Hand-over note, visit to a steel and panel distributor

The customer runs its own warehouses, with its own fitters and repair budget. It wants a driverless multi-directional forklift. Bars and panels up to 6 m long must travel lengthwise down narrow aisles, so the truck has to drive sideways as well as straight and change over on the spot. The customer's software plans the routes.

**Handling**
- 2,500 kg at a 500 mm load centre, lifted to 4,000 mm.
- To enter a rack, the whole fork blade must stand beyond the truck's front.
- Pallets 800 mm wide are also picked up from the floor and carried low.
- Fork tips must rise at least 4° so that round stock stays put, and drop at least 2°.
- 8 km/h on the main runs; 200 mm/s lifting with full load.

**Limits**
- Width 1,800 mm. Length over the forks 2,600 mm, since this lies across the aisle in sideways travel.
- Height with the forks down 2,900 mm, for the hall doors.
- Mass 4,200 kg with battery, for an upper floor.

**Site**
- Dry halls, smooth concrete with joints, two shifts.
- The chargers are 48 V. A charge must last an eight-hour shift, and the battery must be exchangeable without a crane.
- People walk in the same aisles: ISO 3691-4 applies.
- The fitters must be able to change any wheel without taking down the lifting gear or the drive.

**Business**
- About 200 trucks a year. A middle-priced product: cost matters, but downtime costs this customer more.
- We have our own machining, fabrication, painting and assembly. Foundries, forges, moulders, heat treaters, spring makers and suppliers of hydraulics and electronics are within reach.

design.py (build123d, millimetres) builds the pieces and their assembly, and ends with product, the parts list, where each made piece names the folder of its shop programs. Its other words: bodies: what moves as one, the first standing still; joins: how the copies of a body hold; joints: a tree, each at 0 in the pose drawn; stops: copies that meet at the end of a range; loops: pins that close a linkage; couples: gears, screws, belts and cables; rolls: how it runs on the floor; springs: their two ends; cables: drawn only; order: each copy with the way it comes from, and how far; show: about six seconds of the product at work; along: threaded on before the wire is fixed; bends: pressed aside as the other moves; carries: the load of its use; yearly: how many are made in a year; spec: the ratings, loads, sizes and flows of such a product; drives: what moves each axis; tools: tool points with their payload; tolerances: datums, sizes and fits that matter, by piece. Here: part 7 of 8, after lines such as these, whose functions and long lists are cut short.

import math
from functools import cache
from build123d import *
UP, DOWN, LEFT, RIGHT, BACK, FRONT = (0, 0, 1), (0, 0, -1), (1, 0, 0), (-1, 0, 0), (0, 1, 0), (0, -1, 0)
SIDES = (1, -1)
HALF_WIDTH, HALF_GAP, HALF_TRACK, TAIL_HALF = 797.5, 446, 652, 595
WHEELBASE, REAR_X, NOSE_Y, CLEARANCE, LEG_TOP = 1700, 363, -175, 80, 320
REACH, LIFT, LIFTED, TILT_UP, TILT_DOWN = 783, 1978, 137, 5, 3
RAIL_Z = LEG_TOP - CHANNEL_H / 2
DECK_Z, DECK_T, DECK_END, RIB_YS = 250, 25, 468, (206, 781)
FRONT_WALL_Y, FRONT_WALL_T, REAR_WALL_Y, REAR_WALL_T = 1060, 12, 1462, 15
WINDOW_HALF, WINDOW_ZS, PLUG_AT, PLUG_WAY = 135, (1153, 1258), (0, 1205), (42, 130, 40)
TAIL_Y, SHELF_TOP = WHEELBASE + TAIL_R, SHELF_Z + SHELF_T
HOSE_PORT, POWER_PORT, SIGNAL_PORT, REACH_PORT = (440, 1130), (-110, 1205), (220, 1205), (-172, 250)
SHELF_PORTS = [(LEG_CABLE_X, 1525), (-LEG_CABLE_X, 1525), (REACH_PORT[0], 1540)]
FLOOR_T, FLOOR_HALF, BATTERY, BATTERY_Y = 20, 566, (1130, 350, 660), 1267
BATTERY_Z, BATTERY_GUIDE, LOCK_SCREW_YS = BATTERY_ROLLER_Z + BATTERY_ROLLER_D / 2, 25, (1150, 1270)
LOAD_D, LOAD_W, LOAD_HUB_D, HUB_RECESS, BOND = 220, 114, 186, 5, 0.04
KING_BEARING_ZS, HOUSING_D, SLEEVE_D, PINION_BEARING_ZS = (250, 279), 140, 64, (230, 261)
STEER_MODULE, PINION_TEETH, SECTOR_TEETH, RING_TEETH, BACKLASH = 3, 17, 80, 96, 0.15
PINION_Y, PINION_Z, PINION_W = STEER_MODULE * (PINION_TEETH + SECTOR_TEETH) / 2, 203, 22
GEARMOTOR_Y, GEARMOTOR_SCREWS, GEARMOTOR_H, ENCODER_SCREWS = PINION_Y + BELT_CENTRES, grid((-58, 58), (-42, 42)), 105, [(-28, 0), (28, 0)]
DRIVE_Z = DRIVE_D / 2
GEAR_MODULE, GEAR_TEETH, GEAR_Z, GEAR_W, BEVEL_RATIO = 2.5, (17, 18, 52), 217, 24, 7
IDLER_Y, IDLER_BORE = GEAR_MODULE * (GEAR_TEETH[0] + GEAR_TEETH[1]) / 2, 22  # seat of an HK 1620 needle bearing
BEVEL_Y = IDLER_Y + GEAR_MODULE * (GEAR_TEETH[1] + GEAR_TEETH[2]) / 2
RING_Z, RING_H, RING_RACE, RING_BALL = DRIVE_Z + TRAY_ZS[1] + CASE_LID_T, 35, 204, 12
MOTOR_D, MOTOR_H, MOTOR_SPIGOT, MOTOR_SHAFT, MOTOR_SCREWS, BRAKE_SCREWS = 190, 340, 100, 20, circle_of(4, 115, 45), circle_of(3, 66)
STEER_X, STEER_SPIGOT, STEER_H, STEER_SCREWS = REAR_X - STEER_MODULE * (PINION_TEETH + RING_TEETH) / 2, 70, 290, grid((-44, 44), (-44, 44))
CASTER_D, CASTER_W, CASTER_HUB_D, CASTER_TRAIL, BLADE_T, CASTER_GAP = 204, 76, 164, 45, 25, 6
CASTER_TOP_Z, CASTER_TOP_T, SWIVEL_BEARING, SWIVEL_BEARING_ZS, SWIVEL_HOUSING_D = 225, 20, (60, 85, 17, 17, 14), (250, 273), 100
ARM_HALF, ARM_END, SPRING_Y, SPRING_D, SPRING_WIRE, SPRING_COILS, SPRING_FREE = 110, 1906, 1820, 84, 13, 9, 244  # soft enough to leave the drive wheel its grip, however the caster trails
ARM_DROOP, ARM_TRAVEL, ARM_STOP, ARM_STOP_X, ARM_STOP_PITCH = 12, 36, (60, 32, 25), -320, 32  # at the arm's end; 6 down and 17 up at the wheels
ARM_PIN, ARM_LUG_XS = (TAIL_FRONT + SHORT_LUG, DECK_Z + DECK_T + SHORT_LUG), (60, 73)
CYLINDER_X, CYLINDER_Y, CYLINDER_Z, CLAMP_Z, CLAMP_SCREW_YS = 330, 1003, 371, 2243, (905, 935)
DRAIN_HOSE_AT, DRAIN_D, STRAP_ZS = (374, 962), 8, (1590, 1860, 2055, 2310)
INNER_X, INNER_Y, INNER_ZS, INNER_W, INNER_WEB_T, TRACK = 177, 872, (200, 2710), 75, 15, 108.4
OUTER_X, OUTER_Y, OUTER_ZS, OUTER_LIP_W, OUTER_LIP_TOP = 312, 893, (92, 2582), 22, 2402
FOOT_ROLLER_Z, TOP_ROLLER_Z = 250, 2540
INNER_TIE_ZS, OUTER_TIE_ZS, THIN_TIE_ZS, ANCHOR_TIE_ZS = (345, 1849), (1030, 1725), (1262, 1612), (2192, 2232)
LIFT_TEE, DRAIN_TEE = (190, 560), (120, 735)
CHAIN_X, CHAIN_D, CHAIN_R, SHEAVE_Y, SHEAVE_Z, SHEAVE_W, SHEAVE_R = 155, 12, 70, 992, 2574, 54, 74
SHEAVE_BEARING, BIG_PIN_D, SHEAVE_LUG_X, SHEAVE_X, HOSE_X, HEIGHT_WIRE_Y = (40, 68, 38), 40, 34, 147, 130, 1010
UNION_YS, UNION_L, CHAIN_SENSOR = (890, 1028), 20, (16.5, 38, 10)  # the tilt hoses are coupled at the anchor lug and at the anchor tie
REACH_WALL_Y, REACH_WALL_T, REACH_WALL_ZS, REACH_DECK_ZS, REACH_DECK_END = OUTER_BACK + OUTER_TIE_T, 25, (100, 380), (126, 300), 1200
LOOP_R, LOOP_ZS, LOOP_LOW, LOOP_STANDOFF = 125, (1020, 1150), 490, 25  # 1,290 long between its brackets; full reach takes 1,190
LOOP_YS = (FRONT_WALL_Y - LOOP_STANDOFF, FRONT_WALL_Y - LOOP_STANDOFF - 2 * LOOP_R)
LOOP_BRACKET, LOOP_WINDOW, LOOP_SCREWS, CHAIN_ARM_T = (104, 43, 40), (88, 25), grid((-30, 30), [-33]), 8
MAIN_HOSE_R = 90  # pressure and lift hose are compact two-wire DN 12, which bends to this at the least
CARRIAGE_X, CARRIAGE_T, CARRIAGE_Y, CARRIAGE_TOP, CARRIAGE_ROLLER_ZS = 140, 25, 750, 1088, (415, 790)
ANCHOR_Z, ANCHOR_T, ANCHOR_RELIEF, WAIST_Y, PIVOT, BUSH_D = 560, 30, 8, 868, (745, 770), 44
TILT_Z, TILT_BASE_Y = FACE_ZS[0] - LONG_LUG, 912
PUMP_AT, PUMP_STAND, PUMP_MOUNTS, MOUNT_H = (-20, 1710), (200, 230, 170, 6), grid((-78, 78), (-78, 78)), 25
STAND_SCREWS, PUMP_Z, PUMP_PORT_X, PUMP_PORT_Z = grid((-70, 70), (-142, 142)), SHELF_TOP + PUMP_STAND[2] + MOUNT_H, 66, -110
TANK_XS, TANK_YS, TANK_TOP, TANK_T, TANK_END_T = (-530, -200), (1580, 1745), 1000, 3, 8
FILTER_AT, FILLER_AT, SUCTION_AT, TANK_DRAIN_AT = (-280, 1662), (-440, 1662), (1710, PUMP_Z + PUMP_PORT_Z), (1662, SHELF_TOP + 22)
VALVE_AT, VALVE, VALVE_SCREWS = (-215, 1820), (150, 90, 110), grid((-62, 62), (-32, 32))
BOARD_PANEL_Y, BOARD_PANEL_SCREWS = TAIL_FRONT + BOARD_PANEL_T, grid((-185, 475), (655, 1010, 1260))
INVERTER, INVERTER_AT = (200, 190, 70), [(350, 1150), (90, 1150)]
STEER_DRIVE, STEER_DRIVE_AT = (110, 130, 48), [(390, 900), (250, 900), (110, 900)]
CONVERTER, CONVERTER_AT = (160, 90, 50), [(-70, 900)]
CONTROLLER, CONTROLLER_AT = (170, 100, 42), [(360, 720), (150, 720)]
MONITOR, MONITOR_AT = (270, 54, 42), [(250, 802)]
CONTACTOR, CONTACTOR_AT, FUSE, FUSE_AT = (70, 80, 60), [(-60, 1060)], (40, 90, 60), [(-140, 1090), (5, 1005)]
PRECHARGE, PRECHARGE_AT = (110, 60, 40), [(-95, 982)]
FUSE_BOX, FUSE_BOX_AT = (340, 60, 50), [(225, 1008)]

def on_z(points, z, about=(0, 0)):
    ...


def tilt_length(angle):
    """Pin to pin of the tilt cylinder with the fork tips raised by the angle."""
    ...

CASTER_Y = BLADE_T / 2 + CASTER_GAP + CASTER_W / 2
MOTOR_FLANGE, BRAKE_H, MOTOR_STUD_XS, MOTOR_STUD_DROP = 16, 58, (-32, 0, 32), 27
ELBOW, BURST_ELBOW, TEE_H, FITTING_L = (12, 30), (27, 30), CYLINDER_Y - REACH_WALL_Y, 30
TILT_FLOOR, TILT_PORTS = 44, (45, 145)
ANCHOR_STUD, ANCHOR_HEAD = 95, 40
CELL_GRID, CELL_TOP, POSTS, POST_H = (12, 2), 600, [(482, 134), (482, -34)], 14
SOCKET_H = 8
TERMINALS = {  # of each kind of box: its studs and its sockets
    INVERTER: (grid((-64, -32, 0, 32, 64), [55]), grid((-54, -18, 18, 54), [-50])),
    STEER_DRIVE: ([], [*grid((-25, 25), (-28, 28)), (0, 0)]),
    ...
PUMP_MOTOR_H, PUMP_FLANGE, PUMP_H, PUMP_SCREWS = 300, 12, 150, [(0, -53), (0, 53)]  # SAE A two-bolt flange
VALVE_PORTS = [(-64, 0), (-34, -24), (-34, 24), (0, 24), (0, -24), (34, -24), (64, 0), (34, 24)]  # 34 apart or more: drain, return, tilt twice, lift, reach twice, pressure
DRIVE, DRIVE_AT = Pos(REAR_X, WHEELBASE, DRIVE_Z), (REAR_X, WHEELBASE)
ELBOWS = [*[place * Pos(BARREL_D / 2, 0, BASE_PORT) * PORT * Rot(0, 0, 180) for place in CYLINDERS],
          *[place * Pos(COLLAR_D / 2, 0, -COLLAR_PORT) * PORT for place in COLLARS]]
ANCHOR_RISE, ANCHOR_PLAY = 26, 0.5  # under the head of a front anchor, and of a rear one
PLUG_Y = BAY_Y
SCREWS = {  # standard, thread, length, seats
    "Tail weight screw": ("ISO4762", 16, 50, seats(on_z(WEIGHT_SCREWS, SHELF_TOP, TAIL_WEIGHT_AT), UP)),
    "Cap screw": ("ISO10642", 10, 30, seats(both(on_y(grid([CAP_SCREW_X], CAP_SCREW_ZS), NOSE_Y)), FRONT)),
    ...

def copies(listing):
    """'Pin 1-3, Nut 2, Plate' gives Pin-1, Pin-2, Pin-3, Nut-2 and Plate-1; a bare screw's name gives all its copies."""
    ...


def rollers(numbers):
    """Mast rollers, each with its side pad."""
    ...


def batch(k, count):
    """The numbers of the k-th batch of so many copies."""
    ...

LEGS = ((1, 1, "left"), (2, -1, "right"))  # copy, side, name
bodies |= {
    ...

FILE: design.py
    "inner mast": copies(f"Inner upright 1-2, Inner tie 1-2, Top tie, Mast head, Head end 1-2, Foot stub 1-2, {rollers('9-10')}, Sheave lug 1-6, Sheave bearing inner 1-3, Sheave spacer 1-6, Sheave pin 1-3, "
                         "Large circlip 1-3, Large circlip 6-8, Pulley guard, Guard screw, Stop block 1-4, Stop screw, Lift cylinder rod 1-2, Stop tube 1-2, Piston 1-2, Piston seal 1-2, Piston O-ring 1-2, Guide ring 1-4, Piston screw 1-2, Head screw, "
                         "Stub pad 1-2, Sheave web 1-2, Head back 1-2, Tie screw"),
    "cable pulley": copies("Cable pulley, Sheave bearing outer 3"),
    "fork carriage": copies(f"Carriage face, Corner rib 1-4, Carriage side 1-2, Oval cover, Oval screw, Carriage floor, Anchor lug 1-2, Long lug 1-2, Roller stub 5-8, {rollers('5-8')}, Pivot bush 1-2, Chain anchor 1-2, "
                            "Anchor nut 1-4, Tilt pin 1, Tilt circlip 1, Set screw 1-2, Grease nipple 1, Hose union 1-4"),
    "tilt frame": copies("Upper fork bar, Lower fork bar, Bar rib, Tilt arm 1-2, Tilt lug 1-2, Pivot pin 1-2, Large circlip 4-5, Tilt pin 2, Tilt circlip 2, Set screw 3-4, Grease nipple 2-4, Left end plate, Right end plate, Bar screw, "
                         "Backrest bow, Backrest rail, Backrest bar 1-3, Sensor bar, Backrest screw, Load sensor 1-2, Sensor screw, Inclinometer, Sensor box, Device screw 11-14, Fork 1-2, Latch pin 1-2, "
                         "Pivot cheek 1-2, Pivot set screw, Bar gusset 1-2, Sensor tab, Pallet sensor, Sensor nut 1-2, Fork tip sensor 1-2"),
    "tilt barrel": copies("Tilt cylinder"),
    "tilt rod": copies("Tilt cylinder rod"),
}


def join(kind, first, others):
    return [[a, b, kind] for a in copies(first) for b in copies(others)]


def pairs(kind, firsts, seconds):
    return [[a, b, kind] for a, b in zip(copies(firsts), copies(seconds), strict=True)]


joins = []  # welds are MAG; those of the structure are continuous, with a throat of 6
for k, s, side in LEGS:
    hand, two = side.title(), batch(k, 2)
    joins += [
        *join("weld", f"Leg spine {k}", f"Reach rail {k}, Leg deck {k}, Leg floor {k}, Splash rib {k}, Leg rib {k}, {hand} nose, Rear deck {k}, Rear wall"),
        *join("weld", f"{hand} leg side", f"Leg deck {k}, Leg floor {k}, Splash rib {k}, Leg rib {k}, {hand} nose, Rear deck {k}, Bumper, Corner hanger {k}, Nose hanger {k}, Cable guard {k}"),
        *join("weld", f"{hand} nose", f"Nose hanger {k}"),
        *join("weld", f"Reach rail {k}", "Rear wall, Front wall, Battery floor"), *join("weld", f"Upper side {k}", "Front wall, Rear wall, Roof"),
        *join("weld", f"{hand} side panel", f"Panel cheek {k}, Foot {batch(k, 3)}"), *join("weld", f"{hand} hood face", f"Hood side {k}, Hood cheek {k}, Hood back {k}"),
        *join("weld", f"Bracket top {k}", f"Bracket cheek {k}, Kingpin {k}"), *join("weld", f"Reach plate {k}", f"Reach wall, Reach deck 1-2, Roller stub {two}, Scanner hanger {k}"),
        *join("weld", f"{hand} outer upright", f"Outer lip {k}, Mast foot, Outer tie 1-2, Thin tie 1-2, Anchor tie, Anchor gusset {k}, Cylinder seat {k}"), *join("weld", f"Lamp bar {k}", "Outer tie 2, Thin tie 2"),
        *join("weld", f"Inner upright {k}", f"Inner tie 1-2, Top tie, Mast head, Stub pad {k}"), *join("weld", f"Stub pad {k}", f"Foot stub {k}"), *join("press", f"Stub pad {k}", f"Foot stub {k}"),
        *join("weld", f"Carriage side {k}", f"Carriage face, Carriage floor, Anchor lug {k}, Roller stub {batch(k + 2, 2)}"),
        *join("weld", f"Tilt arm {k}", f"Upper fork bar, Lower fork bar, Bar gusset {k}"), *join("weld", f"Roller bearer {k}", f"Battery guide {two}"), *join("weld", "Mast foot", f"Cylinder seat {k}"),
        *join("weld", f"Lift cylinder barrel {k}", f"Lift cylinder base {k}, Cylinder collar {k}"), *join("tie", f"Hose strap {batch(k, 4)}", f"Lift cylinder barrel {k}"),
        *join("rests", f"Stop tube {k}", f"Piston {k}"),
        *join("press", f"Kingpin housing {k}", f"Kingpin bearing cup {two}"), *join("press", f"Kingpin {k}", f"Kingpin bearing cone {two}"), *join("press", f"Kingpin cap {k}", f"Code ring {k}"),
        *join("press", f"Leg deck {k}", f"Pinion sleeve {k}"), *join("glue", f"Fork {k}", f"Fork tip sensor {k}"),
        *join("press", f"Load wheel hub {k}", f"Wheel bearing outer {two}"), *join("press", f"Caster hub {k}", f"Caster bearing outer {two}"),
        *join("press", f"Pinion sleeve {k}", f"Pinion bearing cup {two}"), *join("press", f"Leg pinion {k}", f"Pinion bearing cone {two}"),
        *join("press", f"Carriage side {k}", f"Pivot bush {k}"), *join("press", f"Top stub {k}", f"Stub dowel {k}"),
        *join("press", f"Leg rib {k}", f"Cable bush {k}"), *join("press", f"{hand} leg side", f"Scanner bush {k}, Scanner bush {k + 2}"),
    ]
joins += [
    *join("weld", "Rear wall", "Battery floor, Roof, Bumper, Drive shelf, Short lug 1-2, Cylinder keel 1-2"), *join("weld", "Front wall", "Battery floor, Roof"), *join("weld", "Battery floor", "Roller bearer 1-2"),
    *join("weld", "Bumper", "Drive shelf, Tail post 1-2, Cylinder keel 1-2, Corner hanger 1-2"), *join("weld", "Console", "Console side 1-2, Foot 8-9"), *join("weld", "Console side", "Foot 7"),
    *join("weld", "Tower face 1-2", "Tower base, Tower top, Tower web 1-2"), *join("weld", "Caster arm", "Short lug 3-4"), *join("weld", "Caster top", "Caster blade, Caster kingpin"),
    *join("weld", "Reach cylinder barrel", "Reach cylinder base, Cylinder collar 3"), *join("weld", "Reach wall", "Reach deck 1-2"),
    *join("weld", "Leg floor 1", "Leg counterweight"), *join("weld", "Rear deck 1", "Deck counterweight"), *join("weld", "Battery floor", "Lock block 1-2"),
    *join("weld", "Bumper", "Hatch tab 1-6, Scanner ledge 1-2, Jack pad 1-2"), *join("weld", "Rear wall", "Jack pad 1-2"), *join("weld", "Anchor tie", "Anchor gusset 1-2"),
    *join("weld", "Upper fork bar", "Pivot cheek 1-2"), *join("weld", "Sheave web 1", "Sheave lug 2, Sheave lug 5"), *join("weld", "Sheave web 2", "Sheave lug 3, Sheave lug 6"),
    *join("weld", "Mast head", "Head end 1-2, Head back 1-2, Sheave lug 1-6"), *join("weld", "Top tie", "Sheave lug 1-6, Sheave web 1-2"), *join("weld", "Carriage floor", "Carriage face, Long lug 1-2"),
    *join("weld", "Lower fork bar", "Tilt lug 1-2, Bar rib, Bar gusset 1-2"), *join("weld", "Bar rib", "Tilt arm 1-2, Sensor tab"), *join("weld", "Carriage face", "Corner rib 1-4"), *join("weld", "Left outer upright", "Chain arm"),
    *join("weld", "Backrest bow", "Backrest rail, Backrest bar 1-3, Sensor bar"), *join("weld", "Backrest rail", "Backrest bar 1-3, Sensor bar"),
    *join("weld", "Tank shell, Tank front", "Drain end, Suction end, Tank lid"), *join("weld", "Tank shell", "Tank front"), *join("weld", "Tank lid", "Drain end, Suction end"),
    *join("weld", "Drain end", "Foot 10-11"), *join("weld", "Suction end", "Foot 12"),
    *join("press", "Caster housing", "Caster arm, Swivel bearing cup 1-2"), *join("press", "Caster kingpin", "Swivel bearing cone 1-2"), *pairs("press", "Gland 1-3", "Wiper 1-3"),
    *join("press", "Caster axle", "Caster blade, Caster bearing inner 1-4"),
    *pairs("glue", "Load wheel hub 1-2, Caster hub 1-2, Drive rim", "Load tyre 1-2, Caster tyre 1-2, Drive tyre"),  # cast onto a coat of bonding agent
    *join("press", "Rear wall", "Hood pin 1-4, Cable bush 3-5, Cable bush 12, Power bush"), *join("press", "Drive shelf", "Cable bush 6-8"), *join("press", "Roof", "Cable bush 9-10"),
    *join("press", "Tower base", "Cable bush 11"),
    *join("press", "Gear case", "Hub bearing cup 1-2, Bevel bearing cup 1-2, Lid dowel 1-2, Idler pin"), *join("press", "Wheel shaft", "Hub bearing cone 1-2"),
    *join("press", "Bevel pinion", "Bevel bearing cone 1-2"), *join("press", "Case lid", "Motor seal"), *join("press", "Seal carrier", "Hub seal"), *join("press", "Idler gear", "Needle bearing"),
    *pairs("press", "Roller stub 1-8, Foot stub 1-2, Top stub 1-2", "Roller 1-12"), *pairs("press", "Chain sheave 1-2, Cable pulley", "Sheave bearing outer 1-3"),
    *pairs("snap", "Small circlip 1-2, Tilt circlip 1-2, Large circlip 1-8", "Cylinder pin, Arm pin, Tilt pin 1-2, Sheave pin 1-3, Pivot pin 1-2, Sheave pin 1-3"),
    *join("rests", "Battery roller 1-4", "Roller bearer 1-2"), *join("rests", "Battery", "Battery roller 1-4"),
]


def hinge(name, on, at, axis, travel=None, moves=None, **more):
    return {"name": name, "type": "hinge", "on": on, "moves": moves or name, "at": list(at), "axis": list(axis), **({"range": travel} if travel else {}), **more}


def slide(name, on, moves, at, axis, travel):
    return {"name": name, "type": "slide", "on": on, "moves": moves, "at": list(at), "axis": list(axis), "range": travel}


def couple(follows, drive, ratio, between, **more):
    return {"follows": follows, "drive": drive, **({"ratio": ratio} if ratio else {}), "between": copies(between), **more}


def stop(joint, at, between):
    return {"joint": joint, "at": at, "between": copies(between)}


def arm_angle(face, rise):
    """How far the caster arm swings until the end of one face has risen so far."""
    y, z = ARM_END - ARM_PIN[0], face - ARM_PIN[1]
    return math.degrees(math.asin((z + rise) / math.hypot(y, z)) - math.atan2(z, y))


# Steering angles count from sideways travel; straight ahead is -90.
ARM_ANGLES = [arm_angle(DECK_Z, -ARM_DROOP), arm_angle(DECK_Z + DECK_T, ARM_TRAVEL)]
TILT_STROKES = [tilt_length(angle) - tilt_length(0) for angle in (-TILT_DOWN, TILT_UP)]
joints = [
    hinge("rear steering", "chassis", (*DRIVE_AT, RING_Z + 20), UP, [-180, 60], "drive unit"),
    hinge("rear pinion", "chassis", (STEER_X, WHEELBASE, SHELF_TOP + 20), UP),
    hinge("traction", "drive unit", (*DRIVE_AT, DRIVE_Z), BACK, moves="drive wheel"),
    hinge("bevel pinion", "drive unit", (REAR_X, WHEELBASE + BEVEL_Y, DRIVE_Z + 160), UP),
    hinge("idler", "drive unit", (REAR_X, WHEELBASE + IDLER_Y, DRIVE_Z + GEAR_Z + GEAR_W / 2), UP),
    hinge("rotor", "drive unit", (*DRIVE_AT, RING_Z - 10), UP),  # it runs in the fixed motor's own bearings, on the steering axis
    hinge("caster arm", "chassis", (-REAR_X, *ARM_PIN), LEFT, ARM_ANGLES),
    hinge("caster", "caster arm", (-REAR_X, WHEELBASE, SWIVEL_BEARING_ZS[1]), UP),
    slide("reach", "chassis", "reach carriage", (0, REACH_WALL_Y, RAIL_Z), FRONT, [0, REACH]),
    slide("lift", "reach carriage", "inner mast", (0, OUTER_Y, TOP_ROLLER_Z), UP, [-LIFTED, LIFT - LIFTED]),
    slide("fork carriage", "inner mast", "fork carriage", (0, INNER_Y, CARRIAGE_ROLLER_ZS[0]), UP, [-LIFTED, LIFT - LIFTED]),
    hinge("cable pulley", "inner mast", (0, SHEAVE_Y, SHEAVE_Z), LEFT),
    hinge("tilt", "fork carriage", (0, *PIVOT), RIGHT, [-TILT_DOWN, TILT_UP], "tilt frame"),
    hinge("tilt barrel", "fork carriage", (0, TILT_BASE_Y, TILT_Z), LEFT),
    slide("tilt rod", "tilt barrel", "tilt rod", (0, TILT_BASE_Y - 100, TILT_Z), FRONT, TILT_STROKES),
]
couples = [
    couple("rear pinion", "rear steering", -RING_TEETH / PINION_TEETH, "Steering pinion, Slewing ring gear"),
    couple("bevel pinion", "traction", BEVEL_RATIO, "Bevel pinion, Crown wheel", unit=True),
    couple("idler", "bevel pinion", -GEAR_TEETH[2] / GEAR_TEETH[1], "Idler gear, Spur wheel"),
    couple("rotor", "idler", -GEAR_TEETH[1] / GEAR_TEETH[0], "Motor pinion, Idler gear"),
    {"follows": "fork carriage", "drive": "lift", "ratio": 1, "cable": True},  # by two leaf chains over the sheaves
]
# Ratings: 1.9 Nm steering motors at 80%; a 19.5 Nm traction motor at 93%; cylinders at 16 MPa, 18 MPa at the relief valve.
# The reach cylinder is rated pulling; a 7 MPa port relief holds its push to 13.7 kN.
# A cylinder's brake is its load-holding valve
# With the load reached out the wheels steer only while they roll; at rest on a dry floor a laden wheel takes its drive's peak for 1.5 s.
drives = [
    {"joint": "traction", "by": copies("Traction motor, Traction rotor"), "rated": 390, "peak": 1430, "speed": 756, "brake": True, "with": "rear steering"},
    {"joint": "rear steering", "by": copies("Rear gearmotor, Rear gearmotor output"), "rated": 430, "peak": 860, "speed": 60, "brake": True},
    {"joint": "reach", "by": copies("Reach cylinder barrel, Reach cylinder rod"), "rated": 11300, "peak": 12700, "speed": 180, "brake": True},
    {"joint": "lift", "by": copies("Lift cylinder barrel, Lift cylinder rod"), "rated": 62800, "peak": 70600, "speed": 120, "brake": True},  # both cylinders together
    {"joint": "tilt", "by": copies("Tilt cylinder, Tilt cylinder rod"), "rated": 18700, "peak": 21000, "speed": 3, "brake": True},
]
for k, s, side in LEGS:
    axis = (0, 0, -s)
    joints += [
        hinge(f"{side} steering", "chassis", (s * HALF_TRACK, 0, KING_BEARING_ZS[1]), axis, [-100, 90], f"{side} bracket"),
        hinge(f"{side} wheel", f"{side} bracket", (s * HALF_TRACK, 0, LOAD_D / 2), BACK),
        hinge(f"{side} pinion", "chassis", (s * HALF_TRACK, PINION_Y, DECK_Z), axis),
        hinge(f"{side} gearmotor", "chassis", (s * HALF_TRACK, GEARMOTOR_Y, DECK_Z - 30), axis),
        hinge(f"{side} sheave", "inner mast", (s * SHEAVE_X, SHEAVE_Y, SHEAVE_Z), LEFT),
        hinge(f"caster wheel {k}", "caster", (-REAR_X - CASTER_TRAIL, WHEELBASE - s * CASTER_Y, CASTER_D / 2), BACK),
    ]
    couples += [couple(f"{side} pinion", f"{side} steering", -SECTOR_TEETH / PINION_TEETH, f"Leg pinion {k}, Sector gear {k}"),
                couple(f"{side} gearmotor", f"{side} pinion", None, f"Small pulley {k}, Large pulley {k}", belt=f"Timing belt-{k}")]
    drives += [{"joint": f"{side} steering", "by": copies(f"Leg gearmotor {k}, Leg gearmotor output {k}"), "rated": 410, "peak": 820, "speed": 60, "brake": True}]
stops = [
    stop("reach", 0, "Piston 3, Reach cylinder base"), stop("reach", REACH, "Piston 3, Gland 3"),
    stop("lift", -LIFTED, "Piston 1, Lift cylinder base 1"), stop("lift", LIFT - LIFTED, "Stop tube 1, Gland 1"),
    stop("fork carriage", -LIFTED, "Roller 5, Stop block 1"), stop("fork carriage", LIFT - LIFTED, "Roller 6, Stop block 3"),
    *[stop("tilt rod", at, "Tilt cylinder rod, Tilt cylinder") for at in TILT_STROKES],
    *[stop("caster arm", at, f"Caster arm, Arm stop {k}") for k, at in enumerate(ARM_ANGLES, 1)],
]


# ---------------------------------------------------------------- order of assembly


def put(listing, way=UP, travel=150):
    """Copies that come in from one side, one after the other."""
    return [{"put": [name], "from": list(way), "travel": travel} for name in copies(listing)]


def together(listing, way, travel=150):
    return [{"put": copies(listing), "from": list(way), "travel": travel}]


def start(listing):
    return [{"put": copies(listing)}]


def led(name, *moves):
    return [{"put": [name], "path": [list(move) for move in moves]}]


def opened(listing):
    return [{"put": [name], "in_place": "opened"} for name in copies(listing)]


def poured(name):
    return [{"put": copies(name), "in_place": "poured"}]


def screw_in(listing):
    """Screws go in along their axes, those that point the same way in one step."""
    ways = {}
    for name in copies(listing):
        piece, _, number = name.rpartition("-")
        *_, length, places = SCREWS[piece]
        ways.setdefault((tuple(round(v) for v in Plane(places[int(number) - 1]).z_dir), length), []).append(name)
    return [{"put": names, "from": list(way), "travel": length + 5} for (way, length), names in ways.items()]


def group(name, *steps):
    return [{"group": name, "steps": sum(steps, [])}]


def fit(name, way, travel):
    return [{"put": [f"@{name}"], "from": list(way), "travel": travel}]


def opposite(way):
    return tuple(-v for v in way)


def fit_bearing(rings, k, way, travel=150):
    return together(", ".join(f"{ring} {k}" for ring in rings), way, travel)


KING, WHEEL, PINION = ("Kingpin bearing cone", "Kingpin bearing cup"), ("Wheel bearing inner", "Wheel bearing outer"), ("Pinion bearing cone", "Pinion bearing cup")
HUB, BEVELS, SWIVELS = [(f"{name} bearing cone", f"{name} bearing cup") for name in ("Hub", "Bevel", "Swivel")]
CASTER, SHEAVE = [(f"{name} bearing inner", f"{name} bearing outer") for name in ("Caster", "Sheave")]


def leg(k, s, hand):
    out = (s, 0, 0)
    return group(f"{hand} leg", start(f"Leg spine {k}"), put(f"Reach rail {k}", opposite(out)), put(f"Leg deck {k}, Splash rib {k}, Leg rib {k}, Leg floor {k}", out, 400),
                 put(f"{hand} leg side", out, 400), put(f"{hand} nose", FRONT, 250), put(f"Nose hanger {k}, Cable guard {k}", out, 250), put("Leg counterweight, Rear deck 1, Deck counterweight" if s > 0 else "Rear deck 2", UP, 300))


def fit_rollers(numbers, way):
    return [*put(f"Roller {numbers}, Pad shim {numbers}, Wear pad {numbers}", way), *screw_in(f"Pad screw {numbers}")]


def load_wheel(k, s, hand):
    two = batch(k, 2)
    return [
        *group(f"wheel {k}", start(f"Load wheel hub {k}"), poured(f"Load tyre {k}"), fit_bearing(WHEEL, 2 * k - 1, FRONT), put(f"Wheel spacer {k}", BACK), fit_bearing(WHEEL, 2 * k, BACK),
               put(f"Cheek spacer {k}", FRONT)),
        *group(f"housing {k}", start(f"Kingpin housing {k}"), fit_bearing(KING, 2 * k - 1, DOWN), put(f"Kingpin spacer {k}"), fit_bearing(KING, 2 * k, UP)),
        *group(f"cap {k}", start(f"Kingpin cap {k}"), put(f"Code ring {k}")),
        *group(f"wheel unit {k}", start(f"Bracket top {k}"), put(f"Kingpin {k}"), put(f"Bracket cheek {k}", DOWN), put(f"Sector gear {k}", DOWN, 200), screw_in(f"Sector screw {batch(k, 5)}"),
               fit(f"wheel {k}", DOWN, 250), put(f"Stub axle {k}", FRONT, 200), put(f"Axle washer {k}", BACK), screw_in(f"Axle screw {k}")),
        *group(f"pinion unit {k}", start(f"Pinion sleeve {k}"), fit_bearing(PINION, 2 * k - 1, DOWN), put(f"Pinion spacer {k}"), fit_bearing(PINION, 2 * k, UP), put(f"Leg pinion {k}", DOWN), put(f"Pinion key {k}", BACK, 40),
               put(f"Large pulley {k}"), put(f"Shaft washer {k}"), screw_in(f"Washer screw {k}")),
        *fit(f"pinion unit {k}", UP, 200), *fit(f"housing {k}", UP, 150), *screw_in(f"Housing screw {batch(k, 8)}"), *fit(f"wheel unit {k}", DOWN, 400),
        *fit(f"cap {k}", UP, 100), *screw_in(f"Kingpin screw {batch(k, 4)}"), *put(f"Read head {k}"), *screw_in(f"Read head screw {two}"),
        {"put": copies(f"Leg gearmotor {k}, Leg gearmotor output {k}"), "path": [[0, 118, 0], [0, 0, 300]]},
        *together(f"Gearmotor washer {batch(k, 4)}", UP), *screw_in(f"Gearmotor screw {batch(k, 4)}"),
        *put(f"Small pulley {k}, Shaft washer {k + 2}"), *screw_in(f"Washer screw {k + 2}"),
        {"put": [f"Timing belt-{k}"], "in_place": "wound"},  # it goes on with the small pulley, and the gearmotor is then drawn back
    ]


def cylinder(k, name, way, length):
    barrel, base, rod = [f"{name} cylinder {part} {k if name == 'Lift' else 1}" for part in ("barrel", "base", "rod")]
    return [
        *group(f"ram {k}", start(rod), put(f"Piston O-ring {k}, Piston {k}", opposite(way)), screw_in(f"Piston screw {k}"), opened(f"Piston seal {k}, Guide ring {batch(k, 2)}"),
               *([put(f"Stop tube {k}", way, length + 200)] if name == "Lift" else [])),
        *group(f"gland {k}", start(f"Gland {k}"), opened(f"Rod seal {k}, Gland O-ring {k}"), put(f"Wiper {k}", way)),
        *group(f"cylinder {k}", start(barrel), put(base, opposite(way)), put(f"Cylinder collar {k}", way), fit(f"ram {k}", way, length + 200), fit(f"gland {k}", way, 300),
               *([put(f"Cylinder clamp {k}", DOWN, 2000)] if name == "Lift" else [])),
    ]


def elbow(k, *moves):
    return led(f"Burst valve-{k}" if k < 3 else f"Hose elbow-{k - 2}", [round(20 * v, 2) for v in Plane(ELBOWS[k - 1]).z_dir], *moves)


drive_unit = [
    *group("bevel shaft", start("Bevel pinion"), put("Pinion shim"), fit_bearing(BEVELS, 1, UP), put("Bevel cone spacer, Bevel spacer"), fit_bearing(BEVELS, 2, UP)),
    *group("drive wheel", start("Drive rim"), put("Drive tyre", BACK, 200)),
    *group("idler", start("Idler gear"), put("Needle bearing")),
    *group("drive unit", start("Gear case"), fit_bearing(HUB, 2, FRONT, 250), put("Hub spacer, Hub cone spacer", FRONT, 250), fit_bearing(HUB, 1, FRONT, 200), put("Seal carrier, Hub seal", FRONT, 200),
           screw_in("Carrier screw"), put("Wheel shaft", FRONT, 350), put("Crown shim, Crown wheel, Axle washer 3", BACK), screw_in("Axle screw 3"), fit("bevel shaft", UP, 250),
           put("Bearing retainer"), screw_in("Retainer screw"), put("Spur wheel, Shaft washer 7"), screw_in("Washer screw 7"), put("Idler pin"), fit("idler", UP, 100), put("Idler spacer, Lid dowel 1-2, Case lid, Motor seal, Breather plug"),
           screw_in("Lobe screw"), together("Slewing ring gear, Slewing ring inner", UP), screw_in("Ring screw, Short ring screw"), put("Case cover", BACK), screw_in("Case cover screw"),
           put("Oil plug", BACK), fit("drive wheel", FRONT, 350), together("Wheel washer 1-6", FRONT), screw_in("Wheel bolt")),
    *fit("drive unit", DOWN, 600), *screw_in("Shelf screw"),
    *group("traction motor", start("Traction motor, Traction rotor"), put("Motor pinion, Shaft washer 6", DOWN), screw_in("Washer screw 6"), put("Brake"), screw_in("Brake screw"),
           put("Speed encoder"), screw_in("Encoder screw 3-4")),
    *fit("traction motor", UP, 1000), *screw_in("Motor screw"),
    *group("rear gearmotor", start("Rear gearmotor, Rear gearmotor output"), put("Steering pinion, Shaft washer 5", DOWN), screw_in("Washer screw 5"), put("Steering encoder"), screw_in("Encoder screw 1-2")),
    *fit("rear gearmotor", UP, 1000), *screw_in("Steering screw"),
]
caster = [
    *[step for k in (1, 2) for step in group(f"caster wheel {k}", start(f"Caster hub {k}"), poured(f"Caster tyre {k}"), fit_bearing(CASTER, 2 * k - 1, BACK),
                                             put(f"Caster wheel spacer {k}", FRONT), fit_bearing(CASTER, 2 * k, FRONT))],
    *group("swivel", start("Caster housing"), fit_bearing(SWIVELS, 1, DOWN), fit_bearing(SWIVELS, 2, UP)),
    *group("caster fork", start("Caster top"), put("Caster kingpin"), put("Caster blade", DOWN), put("Caster axle, Caster spacer 1", FRONT, 250), put("Caster spacer 2", BACK), fit("caster wheel 1", FRONT, 150),
           fit("caster wheel 2", BACK, 150), put("Shaft washer 8", FRONT), put("Shaft washer 9", BACK), screw_in("Washer screw 8-9"), fit("swivel", UP, 100), put("Kingpin locknut")),
    *group("caster", start("Caster arm"), put("Short lug 3-4"), fit("caster fork", DOWN, 150), put("Spring seat"), screw_in("Seat screw 1-4")),
    *fit("caster", DOWN, 400), *put("Arm pin", LEFT, 200), *opened("Small circlip 2"), *led("Arm stop-1", (0, 0, -250)), *led("Arm stop-2", (100, 0, 0), (0, -15, 0), (0, 0, -300)), *screw_in("Arm stop screw"),
    *put("Caster spring", UP, 400), *put("Spring cup, Spring cover"), *screw_in("Seat screw 5-8"),
    *group("jack screw", start("Jack screw"), put("Jack nut", DOWN, 60)), *fit("jack screw", UP, 60),
]
ANCHOR_WAYS = [[(0, 0, 750), (0, -500, 0)], [(0, 0, 100), (0, 200, 0)]]
mast = [
    *cylinder(1, "Lift", UP, LIFT), *cylinder(2, "Lift", UP, LIFT),
    *[step for k, name, s in ((1, "Chain sheave 1", 1), (2, "Chain sheave 2", -1), (3, "Cable pulley", 1))
      for step in group(f"sheave {k}", start(name), fit_bearing(SHEAVE, k, (-s, 0, 0)), put(f"Sheave spacer {2 * k - 1}", (s, 0, 0)), put(f"Sheave spacer {2 * k}", (-s, 0, 0)))],
    *[step for k, s, _ in LEGS for step in group(f"top roller {k}", start(f"Top stub {k}"), fit_rollers(10 + k, (-s, 0, 0)))],
    *[step for k, s, _ in LEGS for step in group(f"foot stub {k}", start(f"Stub pad {k}"), put(f"Foot stub {k}", (s, 0, 0)))],
    *group("inner mast", start("Top tie"), put("Inner upright 1-2", FRONT), put("Inner tie 1-2, Sheave web 1-2", BACK), fit("foot stub 1", LEFT, 100), fit("foot stub 2", RIGHT, 100),
           put("Mast head", BACK), put("Sheave lug 1-6, Head end 1-2, Head back 1-2", BACK), screw_in("Tie screw"), fit_rollers(9, LEFT), fit_rollers(10, RIGHT),
           fit("sheave 3", BACK, 200), put("Sheave pin 3", LEFT, 260), opened("Large circlip 3, Large circlip 8"), fit("sheave 1", BACK, 200), put("Sheave pin 1", LEFT, 100), opened("Large circlip 1, Large circlip 6"),
           fit("sheave 2", BACK, 200), put("Sheave pin 2", RIGHT, 100), opened("Large circlip 2, Large circlip 7"), put("Pulley guard", FRONT), screw_in("Guard screw"),
           put("Stop block 3-4", UP), screw_in("Stop screw 5-8")),
    *group("fork carriage", start("Carriage face"), put("Corner rib 1-4", FRONT), put("Carriage floor", BACK), put("Long lug 1-2", DOWN), put("Carriage side 1, Roller stub 5-6", LEFT), put("Carriage side 2, Roller stub 7-8", RIGHT),
           put("Anchor lug 1-2", BACK), put("Pivot bush 1", LEFT), put("Pivot bush 2", RIGHT), fit_rollers("5-6", LEFT), fit_rollers("7-8", RIGHT), put("Oval cover", BACK), screw_in("Oval screw"),
           together("Tilt cylinder, Tilt cylinder rod", DOWN), put("Tilt pin 1", LEFT, 90), put("Grease nipple 1", LEFT, 20), opened("Tilt circlip 1"), screw_in("Set screw 1-2"),
           put("Hose union 1-2", DOWN, 20), put("Hose union 3-4", UP, 20)),
    *group("reach carriage", start("Reach wall"), put("Reach deck 1-2", BACK), put("Reach plate 1, Roller stub 1-2", LEFT), put("Reach plate 2, Roller stub 3-4", RIGHT), put("Scanner hanger 1-2", FRONT),
           fit_rollers("1-2", LEFT), fit_rollers("3-4", RIGHT), put("Safety scanner 3-4", DOWN), screw_in("Scanner screw 5-8")),
    *group("mast", start("Mast foot"), put("Left outer upright, Right outer upright, Outer lip 1-2", FRONT), put("Outer tie 1-2, Thin tie 1-2, Anchor tie, Anchor gusset 1-2, Cylinder seat 1-2, Lamp bar 1-2", BACK),
           put("Chain arm", LEFT), put("Hose union 5-6", DOWN, 20), put("Hose union 7-8", UP, 20),
           [step for k, s, _ in LEGS for step in [*led(f"@cylinder {k}", (0, 0, 2300)), *put(f"Base washer {k}", DOWN), *screw_in(f"Base screw {k}")]], screw_in("Clamp screw"),
           *[elbow(k, (0, 200, 0)) for k in (1, 2)], elbow(4, (100, 0, 0)), elbow(5, (-100, 0, 0)), put("Hose tee 1-2", BACK), [{"put": [name], "in_place": "tied"} for name in copies("Hose strap 1-8")],
           put("Chain bracket 2", FRONT), screw_in("Bracket screw 3-4"),
           fit("inner mast", UP, 2600), screw_in("Head screw"), fit("top roller 1", UP, 350), fit("top roller 2", UP, 350), put("Stub dowel 1, Dowel keeper 1", LEFT), put("Stub dowel 2, Dowel keeper 2", RIGHT), screw_in("Stub screw"),
           fit("fork carriage", DOWN, 1100), put("Stop block 1-2", DOWN, 200), screw_in("Stop screw 1-4"),
           [step for k in (1, 2) for step in [*group(f"anchor {k}", start(f"Chain anchor {k}"), put(f"Anchor nut {2 * k - 1}", DOWN)), *led(f"@anchor {k}", *ANCHOR_WAYS[0])]],
           *[led(f"Chain anchor-{k}", *ANCHOR_WAYS[1]) for k in (3, 4)],
           put("Anchor nut 2, Anchor nut 4, Slack chain sensor 1-2, Anchor nut 5-8", DOWN, 45),
           put("Wire encoder 2", BACK), screw_in("Device screw 7-8"), put("Warning lamp, Blue spot", FRONT, 20), fit("reach carriage", BACK, 900), screw_in("Mast screw")),
    *put("Chain bracket 1", FRONT), *screw_in("Bracket screw 1-2"), *fit("mast", FRONT, 1700), *screw_in("Rod screw"),
    *[step for k, _, side in LEGS for step in [*group(f"rail cap {k}", start(f"{side.title()} rail cap"), put(f"Reach buffer {k}", BACK)), *fit(f"rail cap {k}", FRONT, 100)]], *screw_in("Cap screw, Cap plug screw"),
    *group("tilt frame", start("Upper fork bar"), put("Tilt arm 1-2, Pivot cheek 1-2", BACK), put("Lower fork bar", FRONT), put("Tilt lug 1-2, Bar rib, Bar gusset 1-2, Sensor tab", BACK),
           put("Pallet sensor, Sensor nut 2", BACK, 60), put("Sensor nut 1", FRONT, 30), put("Fork 1", LEFT, 200), put("Fork 2", RIGHT, 200), put("Fork tip sensor 1-2", FRONT, 60),
           put("Latch pin 1-2"), put("Left end plate", LEFT), put("Right end plate", RIGHT), screw_in("Bar screw"), put("Inclinometer, Sensor box", BACK), screw_in("Device screw 11-14")),
    *fit("tilt frame", FRONT, 1100), *put("Pivot pin 1", LEFT, 80), *put("Pivot pin 2", RIGHT, 80), *screw_in("Pivot set screw"),
    *put("Grease nipple 3", LEFT, 20), *put("Grease nipple 4", RIGHT, 20), *opened("Large circlip 4"), *opened("Large circlip 5"),
    *put("Tilt pin 2, Grease nipple 2", LEFT, 100), *opened("Tilt circlip 2"), *screw_in("Set screw 3-4"),

    *group("backrest", start("Backrest bow"), put("Backrest rail, Backrest bar 1-3, Sensor bar", FRONT), put("Load sensor 1-2", FRONT), screw_in("Sensor screw")),
    *fit("backrest", UP, 400), *screw_in("Backrest screw"),
]
bay = [
    *group("controller panel", start("Controller panel"), put("Inverter 1-2, Steering drive 1-3, Converter, Vehicle controller, Safety controller, Motion monitor, Contactor, Precharge relay, Main fuse, Feed fuse, Fuse box", BACK), screw_in("Box screw"),
           together("Standoff 1-4", BACK), put("Valve driver board", BACK), screw_in("Board screw")),
    *fit("controller panel", UP, 800), *screw_in("Panel screw"), *together("Cable bush 12, Power bush", BACK, 40),
]
hydraulics = [
    *together("Rubber mount 1-4", UP), *together("Mount nut 1-4", DOWN, 30), *put("Valve block", UP, 900), *screw_in("Valve screw"), *put("Pressure sensor 1-2", RIGHT, 20),
    *group("pump", start("Pump motor"), put("Gear pump", DOWN), screw_in("Pump screw")), *fit("pump", UP, 900), *screw_in("Mount screw"),
    *group("tank", start("Tank shell"), put("Drain end", RIGHT), put("Suction end", LEFT), put("Tank front", FRONT), put("Tank lid"), put("Foot 10-11", RIGHT), put("Foot 12", LEFT),
           put("Return filter", UP, 200), screw_in("Filter screw"), put("Filler cap"), put("Tank plug", RIGHT), put("Suction fitting", LEFT)),
    *fit("tank", UP, 900), *screw_in("Foot screw 10-12"),
]
OUT_OF_THE_BAY = [[0, 100, 0], [0, 0, -300], [1000, 0, 0]]
top = [
    *group("tower", start("Tower face 1"), put("Tower web 1-2, Tower face 2", FRONT), put("Tower base, Cable bush 11", DOWN), put("Tower top, Navigation scanner"), screw_in("Device screw 1-4")),
    *together("Tower post 1-4", UP), *fit("tower", UP, 200), *screw_in("Tower screw"),
    *group("console", start("Console"), put("Console side 1, Foot 7", RIGHT), put("Console side 2", LEFT), put("Foot 8-9, Display, Stop button 3, Key switch", BACK), screw_in("Display screw"),
           put("Switch nut 3-4", FRONT, 60)),
    *fit("console", UP, 200), *screw_in("Foot screw 7-9"),
    *group("battery plug", start("Plug plate"), together("Battery socket, Battery plug", FRONT), screw_in("Device screw 9-10")),
    *led("@battery plug", *OUT_OF_THE_BAY), {"put": copies("Plug plate screw"), "path": OUT_OF_THE_BAY},
]
covers = [
    *together("Battery roller 1-4", UP, 80), *put("Battery", LEFT, 1500), *put("Battery lock 1", LEFT), *put("Battery lock 2", RIGHT), *screw_in("Lock screw"),
    *put("Safety scanner 1-2", BACK), *screw_in("Scanner screw 1-4"), *put("Left leg cover, Right leg cover"), *screw_in("Leg cover screw"),
    *put("Safety scanner 6-7", FRONT), *screw_in("Scanner screw 11-14"),
    *put("Safety scanner 5", BACK), *screw_in("Scanner screw 9-10"), *put("Drive hatch, Caster hatch", BACK, 400), *screw_in("Hatch screw"),
]
for k, s, side in LEGS:
    hand = side.title()
    covers += [
        *group(f"side panel {k}", start(f"{hand} side panel"), put(f"Panel cheek {k}, Foot {batch(k, 3)}", DOWN)), *fit(f"side panel {k}", UP, 1100), *screw_in(f"Foot screw {batch(k, 3)}"),
        *group(f"hood {k}", start(f"{hand} hood face"), put(f"Hood cheek {k}, Hood back {k}, Hood side {k}", DOWN)), *led(f"@hood {k}", (0, -12, 0), (0, 0, 800)),
        *screw_in(f"Hood screw {batch(k, 2)}"),
        *group(f"tail panel {k}", start(f"{hand} tail panel"), put(f"Stop button {k}", (s, 0, 0)), put(f"Switch nut {k}", (-s, 0, 0))), *fit(f"tail panel {k}", (s, 0, 0), 400),
    ]
covers += [*group("door", start("Rear door"), put("Fan 1-2", FRONT), screw_in("Fan screw"), put("Sounder", BACK), put("Switch nut 5", FRONT)), *fit("door", BACK, 150), *put("Tail lid"), *screw_in("Tail screw")]
order = [
    *start("Rear wall"), *put("Short lug 1-2, Drive shelf, Bumper", BACK, 600), *put("Cylinder keel 1-2, Jack pad 1-2", DOWN), *put("Tail post 1-2"),
    *put("Hatch tab 3-4, Hatch tab 1-2, Hatch tab 5-6", DOWN, 350), *put("Scanner ledge 1-2", BACK),
    *[step for k, s, side in LEGS for step in [*leg(k, s, side.title()), *fit(f"{side.title()} leg", FRONT, 300)]],
    *put("Corner hanger 1-2", BACK, 400), *put("Battery floor, Lock block 1-2, Roller bearer 1-2, Battery guide 1-4, Front wall, Upper side 1-2, Roof", UP, 1100),
    *opened("Hose grommet, Rear hose grommet"), *together("Cable bush 1-2", FRONT, 40), *together("Cable bush 3-5, Scanner bush 1-2, Hood pin 1-4", BACK, 40), *led("Scanner bush-3", (16, 0, 0), (0, -300, 0)), *led("Scanner bush-4", (-16, 0, 0), (0, -300, 0)), *together("Cable bush 6-10", UP, 40),
    *cylinder(3, "Reach", FRONT, REACH), *fit("cylinder 3", FRONT, 1000), *led("Cylinder pin-1", (70, 0, 0), (0, 0, -300)), *opened("Small circlip 1"), *[step for k in (3, 6) for step in elbow(k, (120, 0, 0), (0, 0, -300))],
    *put("Wire encoder 1", FRONT), *screw_in("Device screw 5-6"), *put("Pump stand", UP, 900), *screw_in("Stand screw"), *bay,
    *[step for k, s, side in LEGS for step in load_wheel(k, s, side)], *caster, *led("Tail counterweight-1", (0, 0, -50), (330, 0, 0), (0, 0, -500)), *screw_in("Tail weight screw"),
    *drive_unit, *hydraulics, *top, *mast, *covers,
]


# ---------------------------------------------------------------- chains, hoses and cables
# Hoses and cables are clamped at both ends of each loop and tied every 300 mm; clamps and ties are left out


def on(body, *points, radius=0):
    return [(body, Vector(*p), radius) for p in points]


def lead(d, finish, *runs):
    """A line through corner points, each corner rounded to its radius, and to a little over three diameters at least."""
    corners = sum(runs, [])
    ways = [(b[1] - a[1]).normalized() for a, b in zip(corners, corners[1:])]
    through = [[corners[0][0], corners[0][1], ways[0]]]
    for (body, point, radius), before, after in zip(corners[1:], ways, ways[1:]):
        cut = max(3.2 * d, radius) * math.tan(math.radians(before.get_angle(after)) / 2)
        through += [[body, point - before * cut, before], [body, point + after * cut, after]] if cut > 1 else [[body, point, after]]
    through += [[corners[-1][0], corners[-1][1], ways[-1]]]
    return {"d": d, "finish": finish, "through": [[body, [round(v, 1) for v in point], [round(v, 3) for v in way]] for body, point, way in through]}


def fixed(d, finish, *points):
    return lead(d, finish, on("chassis", *points))


def over_sheave(x, d, before, after):
    """A line that comes up behind a sheave and goes down before it."""
    radius = CHAIN_R + (d - CHAIN_D) / 2
    arc = [["inner mast", [x, SHEAVE_Y + radius * math.cos(a), SHEAVE_Z + radius * math.sin(a)], [0, -math.sin(a), math.cos(a)]] for a in (k * math.pi / 4 for k in range(5))]
    return {**before, "through": before["through"] + arc + after["through"]}


def terminals(size, at):
    """The studs and the sockets of a unit on the controller panel."""
    return [[Vector(at[0] + u, BOARD_PANEL_Y + size[2] + SOCKET_H, at[1] - v) for u, v in points] for points in TERMINALS[size]]


def out(socket, y):
    return Vector(socket.X, y, socket.Z)


def plugged(d, socket, y, *points):
    """From a socket of the panel straight out, and on."""
    return fixed(d, BLACK, socket, out(socket, y), *points)


def patch(d, first, second, y, *points):
    return plugged(d, first, y, *points, out(second, y), second)


BLACK, PLUS, PHASE = "black rubber", "red rubber", "orange rubber"
POWER_D, PHASE_D, FEED_D, SIGNAL_D, SENSOR_D, MAIN_HOSE_D, HOSE_D = 16, 12, 8, 6, 4, 19, 12
(traction_studs, traction_io), (pump_studs, pump_io) = [terminals(INVERTER, at) for at in INVERTER_AT]  # studs: three phases, plus, minus
left_io, rear_io, right_io = [terminals(STEER_DRIVE, at)[1] for at in STEER_DRIVE_AT]  # supply, motor, bus, encoder, enable
vehicle_io, safety_io = [terminals(CONTROLLER, at)[1] for at in CONTROLLER_AT]  # upper and lower socket in turn
monitor_io = terminals(MONITOR, MONITOR_AT[0])[1]
converter_io, (fuse_studs, feed_studs) = terminals(CONVERTER, CONVERTER_AT[0])[1], [terminals(FUSE, at)[0] for at in FUSE_AT]
(box_minus, box_plus), box_ways = terminals(FUSE_BOX, FUSE_BOX_AT[0])
contactor_studs, (contactor_coil,) = terminals(CONTACTOR, CONTACTOR_AT[0])
precharge_studs, (precharge_coil,) = terminals(PRECHARGE, PRECHARGE_AT[0])
LUG, TWIN = Vector(0, POWER_D / 2, 0), Vector(8, 0, 0)  # a cable's middle over its stud; two cables in one plug
NEAR, MID, FAR = 1562, 1571, 1580  # layers of the harness behind the panel
MAST_Y, BEHIND_Y, REAR_STRAND, FRONT_STRAND = CYLINDER_Y, FRONT_WALL_Y - 16, SHEAVE_Y + CHAIN_R, SHEAVE_Y - CHAIN_R
DRAIN_LANE, TILT_LANES, LIFT_LANE, SIGNAL_LANES = 403, (414, 427), 443.5, (457, 464, 471, 478)  # side by side in the energy chain

chains = [over_sheave(x, CHAIN_D, lead(CHAIN_D, "blackened steel", on("reach carriage", *[(x, REAR_STRAND, ANCHOR_TIE_ZS[1] + ANCHOR_PLAY + ANCHOR_HEAD + dz) for dz in (0, 20)])),
                      lead(CHAIN_D, "blackened steel", on("fork carriage", *[(x, FRONT_STRAND, ANCHOR_Z + ANCHOR_T + ANCHOR_RISE + ANCHOR_HEAD + dz) for dz in (20, 0)])))
          for x in [s * CHAIN_X + t * CHAIN_D / 2 for s in SIDES for t in SIDES]]  # an LH1234 leaf chain of 75.6 kN as two strands


def valve_port(k, z):
    """From a port of the valve block up to a height."""
    x, y, _ = on_z(VALVE_PORTS, 0, VALVE_AT)[k]
    return (x, y, SHELF_TOP + VALVE[2] + 20), (x, y, z)


def to_the_mast(k, x, y, lane):
    """From a valve port, over the tank and across the battery."""
    return on("chassis", *valve_port(k, HOSE_PORT[1]), *on_z([(x, 1540), (x, y), (lane, y)], HOSE_PORT[1]), radius=MAIN_HOSE_R)


def hanging(lane):
    """The foot of the energy chain's loop."""
    return on("chassis", (lane, LOOP_YS[0], LOOP_LOW), radius=LOOP_R) + on("reach carriage", (lane, LOOP_YS[1], LOOP_LOW), radius=LOOP_R)


def reach_loop(lane, level, x=None, radius=0):
    """Out of the front wall, through the energy chain and up to a level; from there behind the left cylinder to x."""
    behind = [(lane, BEHIND_Y, level), (x, BEHIND_Y, level)] if x else []
    return on("chassis", (lane, LOOP_YS[0], HOSE_PORT[1]), radius=MAIN_HOSE_R) + hanging(lane) + on("reach carriage", (lane, LOOP_YS[1], level), *behind, radius=radius)


def hose_end(k):
    height, reach = BURST_ELBOW if k < 3 else ELBOW
    return (ELBOWS[k - 1] * Pos(reach, 0, height)).position


def tilt_hoses(s, port, feed, *rise):
    """Three made-up hoses: to the anchor tie, from there over the sheave to the anchor lug, and on to the cylinder."""
    x, y, z, (lug_y, tie_y) = s * HOSE_X, TILT_BASE_Y - TILT_PORTS[port - 2], TILT_Z - 56, UNION_YS
    up = on("reach carriage", *rise, (s * 204, MAST_Y, 1980), (x, tie_y, 2100), (x, tie_y, ANCHOR_TIE_ZS[0] - UNION_L))
    behind = on("reach carriage", *[(x, tie_y, ANCHOR_TIE_ZS[1] + UNION_L + dz) for dz in (0, 20)])
    before = on("fork carriage", *[(x, lug_y, ANCHOR_Z + ANCHOR_T + UNION_L + dz) for dz in (10, 0)])
    down = on("fork carriage", (x, lug_y, ANCHOR_Z - UNION_L), (x, lug_y, 515), (s * 80, 850, 475), (s * 80, 850, 410)) + on("tilt barrel", (s * 80, y, z), (s * 28, y, z))
    return [lead(HOSE_D, BLACK, feed, up), over_sheave(x, HOSE_D, lead(HOSE_D, BLACK, behind), lead(HOSE_D, BLACK, before)), lead(HOSE_D, BLACK, down)]


def drain(k, s):
    top, (x, y) = hose_end(k + 3), DRAIN_HOSE_AT
    return lead(DRAIN_D, BLACK, on("reach carriage", top, (top.X, top.Y, 2400), (s * x, y, 2340), (s * x, y, 1490), (s * x, BEHIND_Y, 1400), (s * 300, BEHIND_Y, 1400), (s * 286, MAST_Y, 1360),
                                   (s * 286, MAST_Y, DRAIN_TEE[1]), (DRAIN_TEE[0] + s * ELBOW[1], MAST_Y, DRAIN_TEE[1])))


PORT_Z, PRESSURE_Y, SLOT_X, SLOT_Y = PUMP_Z + PUMP_PORT_Z, VALVE_AT[1] + VALVE_PORTS[7][1], *SHELF_PORTS[2]
hoses = [
    fixed(28, BLACK, (TANK_XS[1] + FITTING_L, *SUCTION_AT), (PUMP_AT[0] - PUMP_PORT_X, *SUCTION_AT)),  # suction
    lead(MAIN_HOSE_D, BLACK, on("chassis", (PUMP_AT[0] + PUMP_PORT_X, PUMP_AT[1], PORT_Z), (138, PUMP_AT[1], PORT_Z), (138, PRESSURE_Y, 760), *valve_port(7, 760)[::-1], radius=MAIN_HOSE_R)),  # pressure
    fixed(MAIN_HOSE_D, BLACK, *valve_port(1, 780), (FILTER_AT[0], 1790, 900), (FILTER_AT[0], 1790, TANK_TOP + 28), (FILTER_AT[0], FILTER_AT[1] + 60, TANK_TOP + 28)),  # return
    fixed(HOSE_D, BLACK, *valve_port(6, 730), (SLOT_X + 9, SLOT_Y + 10, 730), (SLOT_X + 9, SLOT_Y + 10, hose_end(3).Z), (0, 1720, hose_end(3).Z), hose_end(3)),  # reach out
    fixed(HOSE_D, BLACK, *valve_port(5, 750), (SLOT_X - 9, SLOT_Y, 750), (SLOT_X - 9, SLOT_Y, 245), (SLOT_X - 9, 1380, 245), (-140, 1300, 215), (0, 1160, hose_end(6).Z), hose_end(6)),  # reach in
    lead(MAIN_HOSE_D, BLACK, to_the_mast(4, -258, 1380, LIFT_LANE), reach_loop(LIFT_LANE, 1260, LIFT_TEE[0], MAIN_HOSE_R),
         on("reach carriage", (LIFT_TEE[0], 1030, 740), (LIFT_TEE[0], MAST_Y, 640), (LIFT_TEE[0], MAST_Y, LIFT_TEE[1] + ELBOW[1]), radius=MAIN_HOSE_R)),
    *[lead(16, BLACK, on("reach carriage", (LIFT_TEE[0] + s * ELBOW[1], MAST_Y, LIFT_TEE[1]), (hose_end(k).X, MAST_Y, LIFT_TEE[1]), hose_end(k))) for k, s, _ in LEGS],
    lead(DRAIN_D, BLACK, to_the_mast(0, -318, 1330, DRAIN_LANE), reach_loop(DRAIN_LANE, 1282, DRAIN_TEE[0]), on("reach carriage", (DRAIN_TEE[0], MAST_Y, 900), (DRAIN_TEE[0], MAST_Y, DRAIN_TEE[1] + ELBOW[1]))),
    *[drain(k, s) for k, s, _ in LEGS],
    *tilt_hoses(1, 3, to_the_mast(3, -282, 1359, TILT_LANES[1]) + reach_loop(TILT_LANES[1], 1342, 210), (210, MAST_Y, 1450)),
    *tilt_hoses(-1, 2, to_the_mast(2, -300, 1345, TILT_LANES[0]) + reach_loop(TILT_LANES[0], 1328, 192), (192, 1012, 1440), (192, 1012, 1750), (-204, 1012, 1750)),
]
energy_chain = [lead(6, "black plastic", on("chassis", (x, LOOP_YS[0], LOOP_ZS[0] - LOOP_BRACKET[2] / 2)), hanging(x), on("reach carriage", (x, LOOP_YS[1], LOOP_ZS[1] - LOOP_BRACKET[2] / 2)))
                for x in [HOSE_PORT[0] + s * (LOOP_BRACKET[0] / 2 - 3) for s in SIDES]]  # its links as two side bands

# Rails
#   48 V, 400 Ah battery, 350 A plug, 300 A fuse, 350 A contactor: both inverters over 70 mm2 cable. The vehicle controller holds the battery's current to 280 A: it lifts a full load only at creep speed.
#   A relay charges all five drives through 22 ohm before the contactor closes. Both poles are isolated from the frame.
#   Behind the contactor, an 80 A fuse and 25 mm2 to the fuse box; from there a 30 A fuse and 2 x 6 mm2 to each steering drive (25 A peak).
#   24 V, 15 A from the converter, which takes 48 V behind the main fuse through a 10 A fuse at that stud, and is started by the key: controllers, the drives' logic, valve board, sensors, lamps, fans, brake, coils.
# Loads and inputs
#   Traction motor, 450 A peak in its phases: inverter 1, three of 35 mm2; its encoder: inverter 1.
#   Pump motor, 280 A peak in its phases: inverter 2, three of 35 mm2; its speed sensor: inverter 2.
#   Left, rear and right steering motor: steering drives 1, 2 and 3; each motor cable has the cores of its Hall sensors and its holding brake.
#   Speed encoder, three steering encoders, reach and height encoders, all two-channel: motion monitor, a cable each. It passes each steering angle on to its drive.
#     From these the safety controller picks the scanners' fields and trips on overspeed, whatever the vehicle controller asks.
#     A leg's encoder reads the kingpin itself: if it parts from the motor's count, the truck stops.
#   Six valve coils, 1.2 A each: valve driver board, one 12-core cable; the safety controller switches the board's supply.
#   Brake, contactor and precharge coils, and the inverters' enable line (24 V and safe torque off): safety controller. The steering drives' own enable line: motion monitor.
#   Three stop buttons and seven safety scanners: safety controller, two channels each. In a stop the valves shut at once, and the traction motor brakes with 40 Nm
#     on a ramp that the monitor watches (SS1-r: 2.1 s empty, 3.5 s laden). At standstill, or if the ramp is missed, the inverters' line drops and the brake applies.
#     The steering holds its angles under power until standstill; only then its line drops, its brakes apply and the contactor opens. If the supply fails, all four brakes apply.
#   The corner scanners watch the flanks, the one in the bumper the tail, those on the noses and on the reach carriage the way ahead. The wedge before low forks or a low load can be entered only through their fields;
#     if someone enters a field and doesn't leave it outward, the truck waits for the key.
#   The monitor holds the truck to 0.3 m/s reached out or lifted over 500 mm. Drive and motor braking stay under 1.2 m/s2.
#   Display, navigation scanner, sounder (before each start), lift and reach pressure sensors, and on one cable two lamps and two slack chain sensors: vehicle controller.
#   Two load sensors, the forks' inclinometer, and through the sensor box two fork tip sensors and the pallet sensor: vehicle controller, on one cable.
#     A tip sensor, the pallet sensor or a rise of the reach pressure stops the reach; a slack chain stops lowering and reach.
#   Two fans: converter.
#   CAN bus: vehicle controller, drive 1, inverters 1 and 2, drives 3 and 2; a second bus to the safety controller and the valve board; a safe bus from there to the monitor.
plus_post, minus_post = [Vector(x, BATTERY_Y + y, BATTERY_Z + CELL_TOP + POST_H) for x, y in POSTS]
(PLUG_X, PLUG_Z), (POWER_X, POWER_Z), LEAD_Z = PLUG_AT, POWER_PORT, BATTERY_Z + BATTERY[2] + 22
power = [
    *[fixed(POWER_D, finish, post, (post.X, post.Y, LEAD_Z), (x, post.Y, LEAD_Z), (x, 1130, LEAD_Z), (x, 1130, PLUG_Z), (x, PLUG_Y, PLUG_Z))
      for finish, post, x in ((PLUS, plus_post, PLUG_X + 56), (BLACK, minus_post, PLUG_X + 76))],  # they pass under the hoses, and come out with the battery
    fixed(POWER_D, PLUS, (PLUG_X - 11, PLUG_Y, PLUG_Z), (PLUG_X - 11, 1150, PLUG_Z), (POWER_X - 16, 1380, POWER_Z), (POWER_X - 16, fuse_studs[0].Y + LUG.Y, POWER_Z), fuse_studs[0] + LUG),
    fixed(POWER_D, BLACK, (PLUG_X + 11, PLUG_Y, PLUG_Z), (PLUG_X + 11, 1160, PLUG_Z), (POWER_X + 10, 1400, POWER_Z), (POWER_X + 10, 1592, POWER_Z), (122, 1592, 1110), pump_studs[4] + LUG),
    fixed(POWER_D, PLUS, fuse_studs[1] + LUG, contactor_studs[0] + LUG),
    fixed(POWER_D, PLUS, contactor_studs[1] + LUG, (-10, 1598, 1085), (80, 1592, 1085), pump_studs[3] + LUG),
    *[fixed(POWER_D, finish, pump_studs[k] + LUG, pump_studs[k] + LUG + (0, 0, rise), traction_studs[k] + LUG + (0, 0, rise), traction_studs[k] + LUG) for finish, k, rise in ((BLACK, 4, 55), (PLUS, 3, 75))],
    *[fixed(PHASE_D, PHASE, stud + LUG, (REAR_X + x, WHEELBASE - MOTOR_D / 2 - 24, SHELF_TOP + MOTOR_H - MOTOR_STUD_DROP)) for stud, x in zip(traction_studs, MOTOR_STUD_XS)],
    *[fixed(PHASE_D, PHASE, stud + LUG, (PUMP_AT[0] + x, PUMP_AT[1] - MOTOR_D / 2 - 24, PUMP_Z + PUMP_MOTOR_H - MOTOR_STUD_DROP)) for stud, x in zip(pump_studs, MOTOR_STUD_XS)],
    fixed(10, PLUS, contactor_studs[1] + (0, 5, -6), feed_studs[0] + (0, 5, 0)),
    fixed(10, PLUS, feed_studs[1] + (0, 5, 0), (60, 1558, 975), (280, 1550, 975), box_plus + (0, 5, 0)), fixed(10, BLACK, pump_studs[4] + (0, 5, -6), box_minus + (0, 5, 0)),
    *[fixed(SIGNAL_D, PLUS, a, out(a, FAR), out(b, FAR), b) for a, b in zip(precharge_studs, contactor_studs)],
    *[patch(FEED_D, way, io[0], MID - 2) for way, io in zip(box_ways, (left_io, rear_io, right_io))],
    fixed(SIGNAL_D, PLUS, converter_io[0] - TWIN, out(converter_io[0] - TWIN, MID), (-140, MID, 960), (-140, 1557, 1010), fuse_studs[1] + (0, 3, -6)),
    plugged(SIGNAL_D, converter_io[0] + TWIN, NEAR + 1, (converter_io[0].X + TWIN.X, NEAR + 1, 962), (120, 1550, 962), box_minus + (-6, 3, -6)),
]
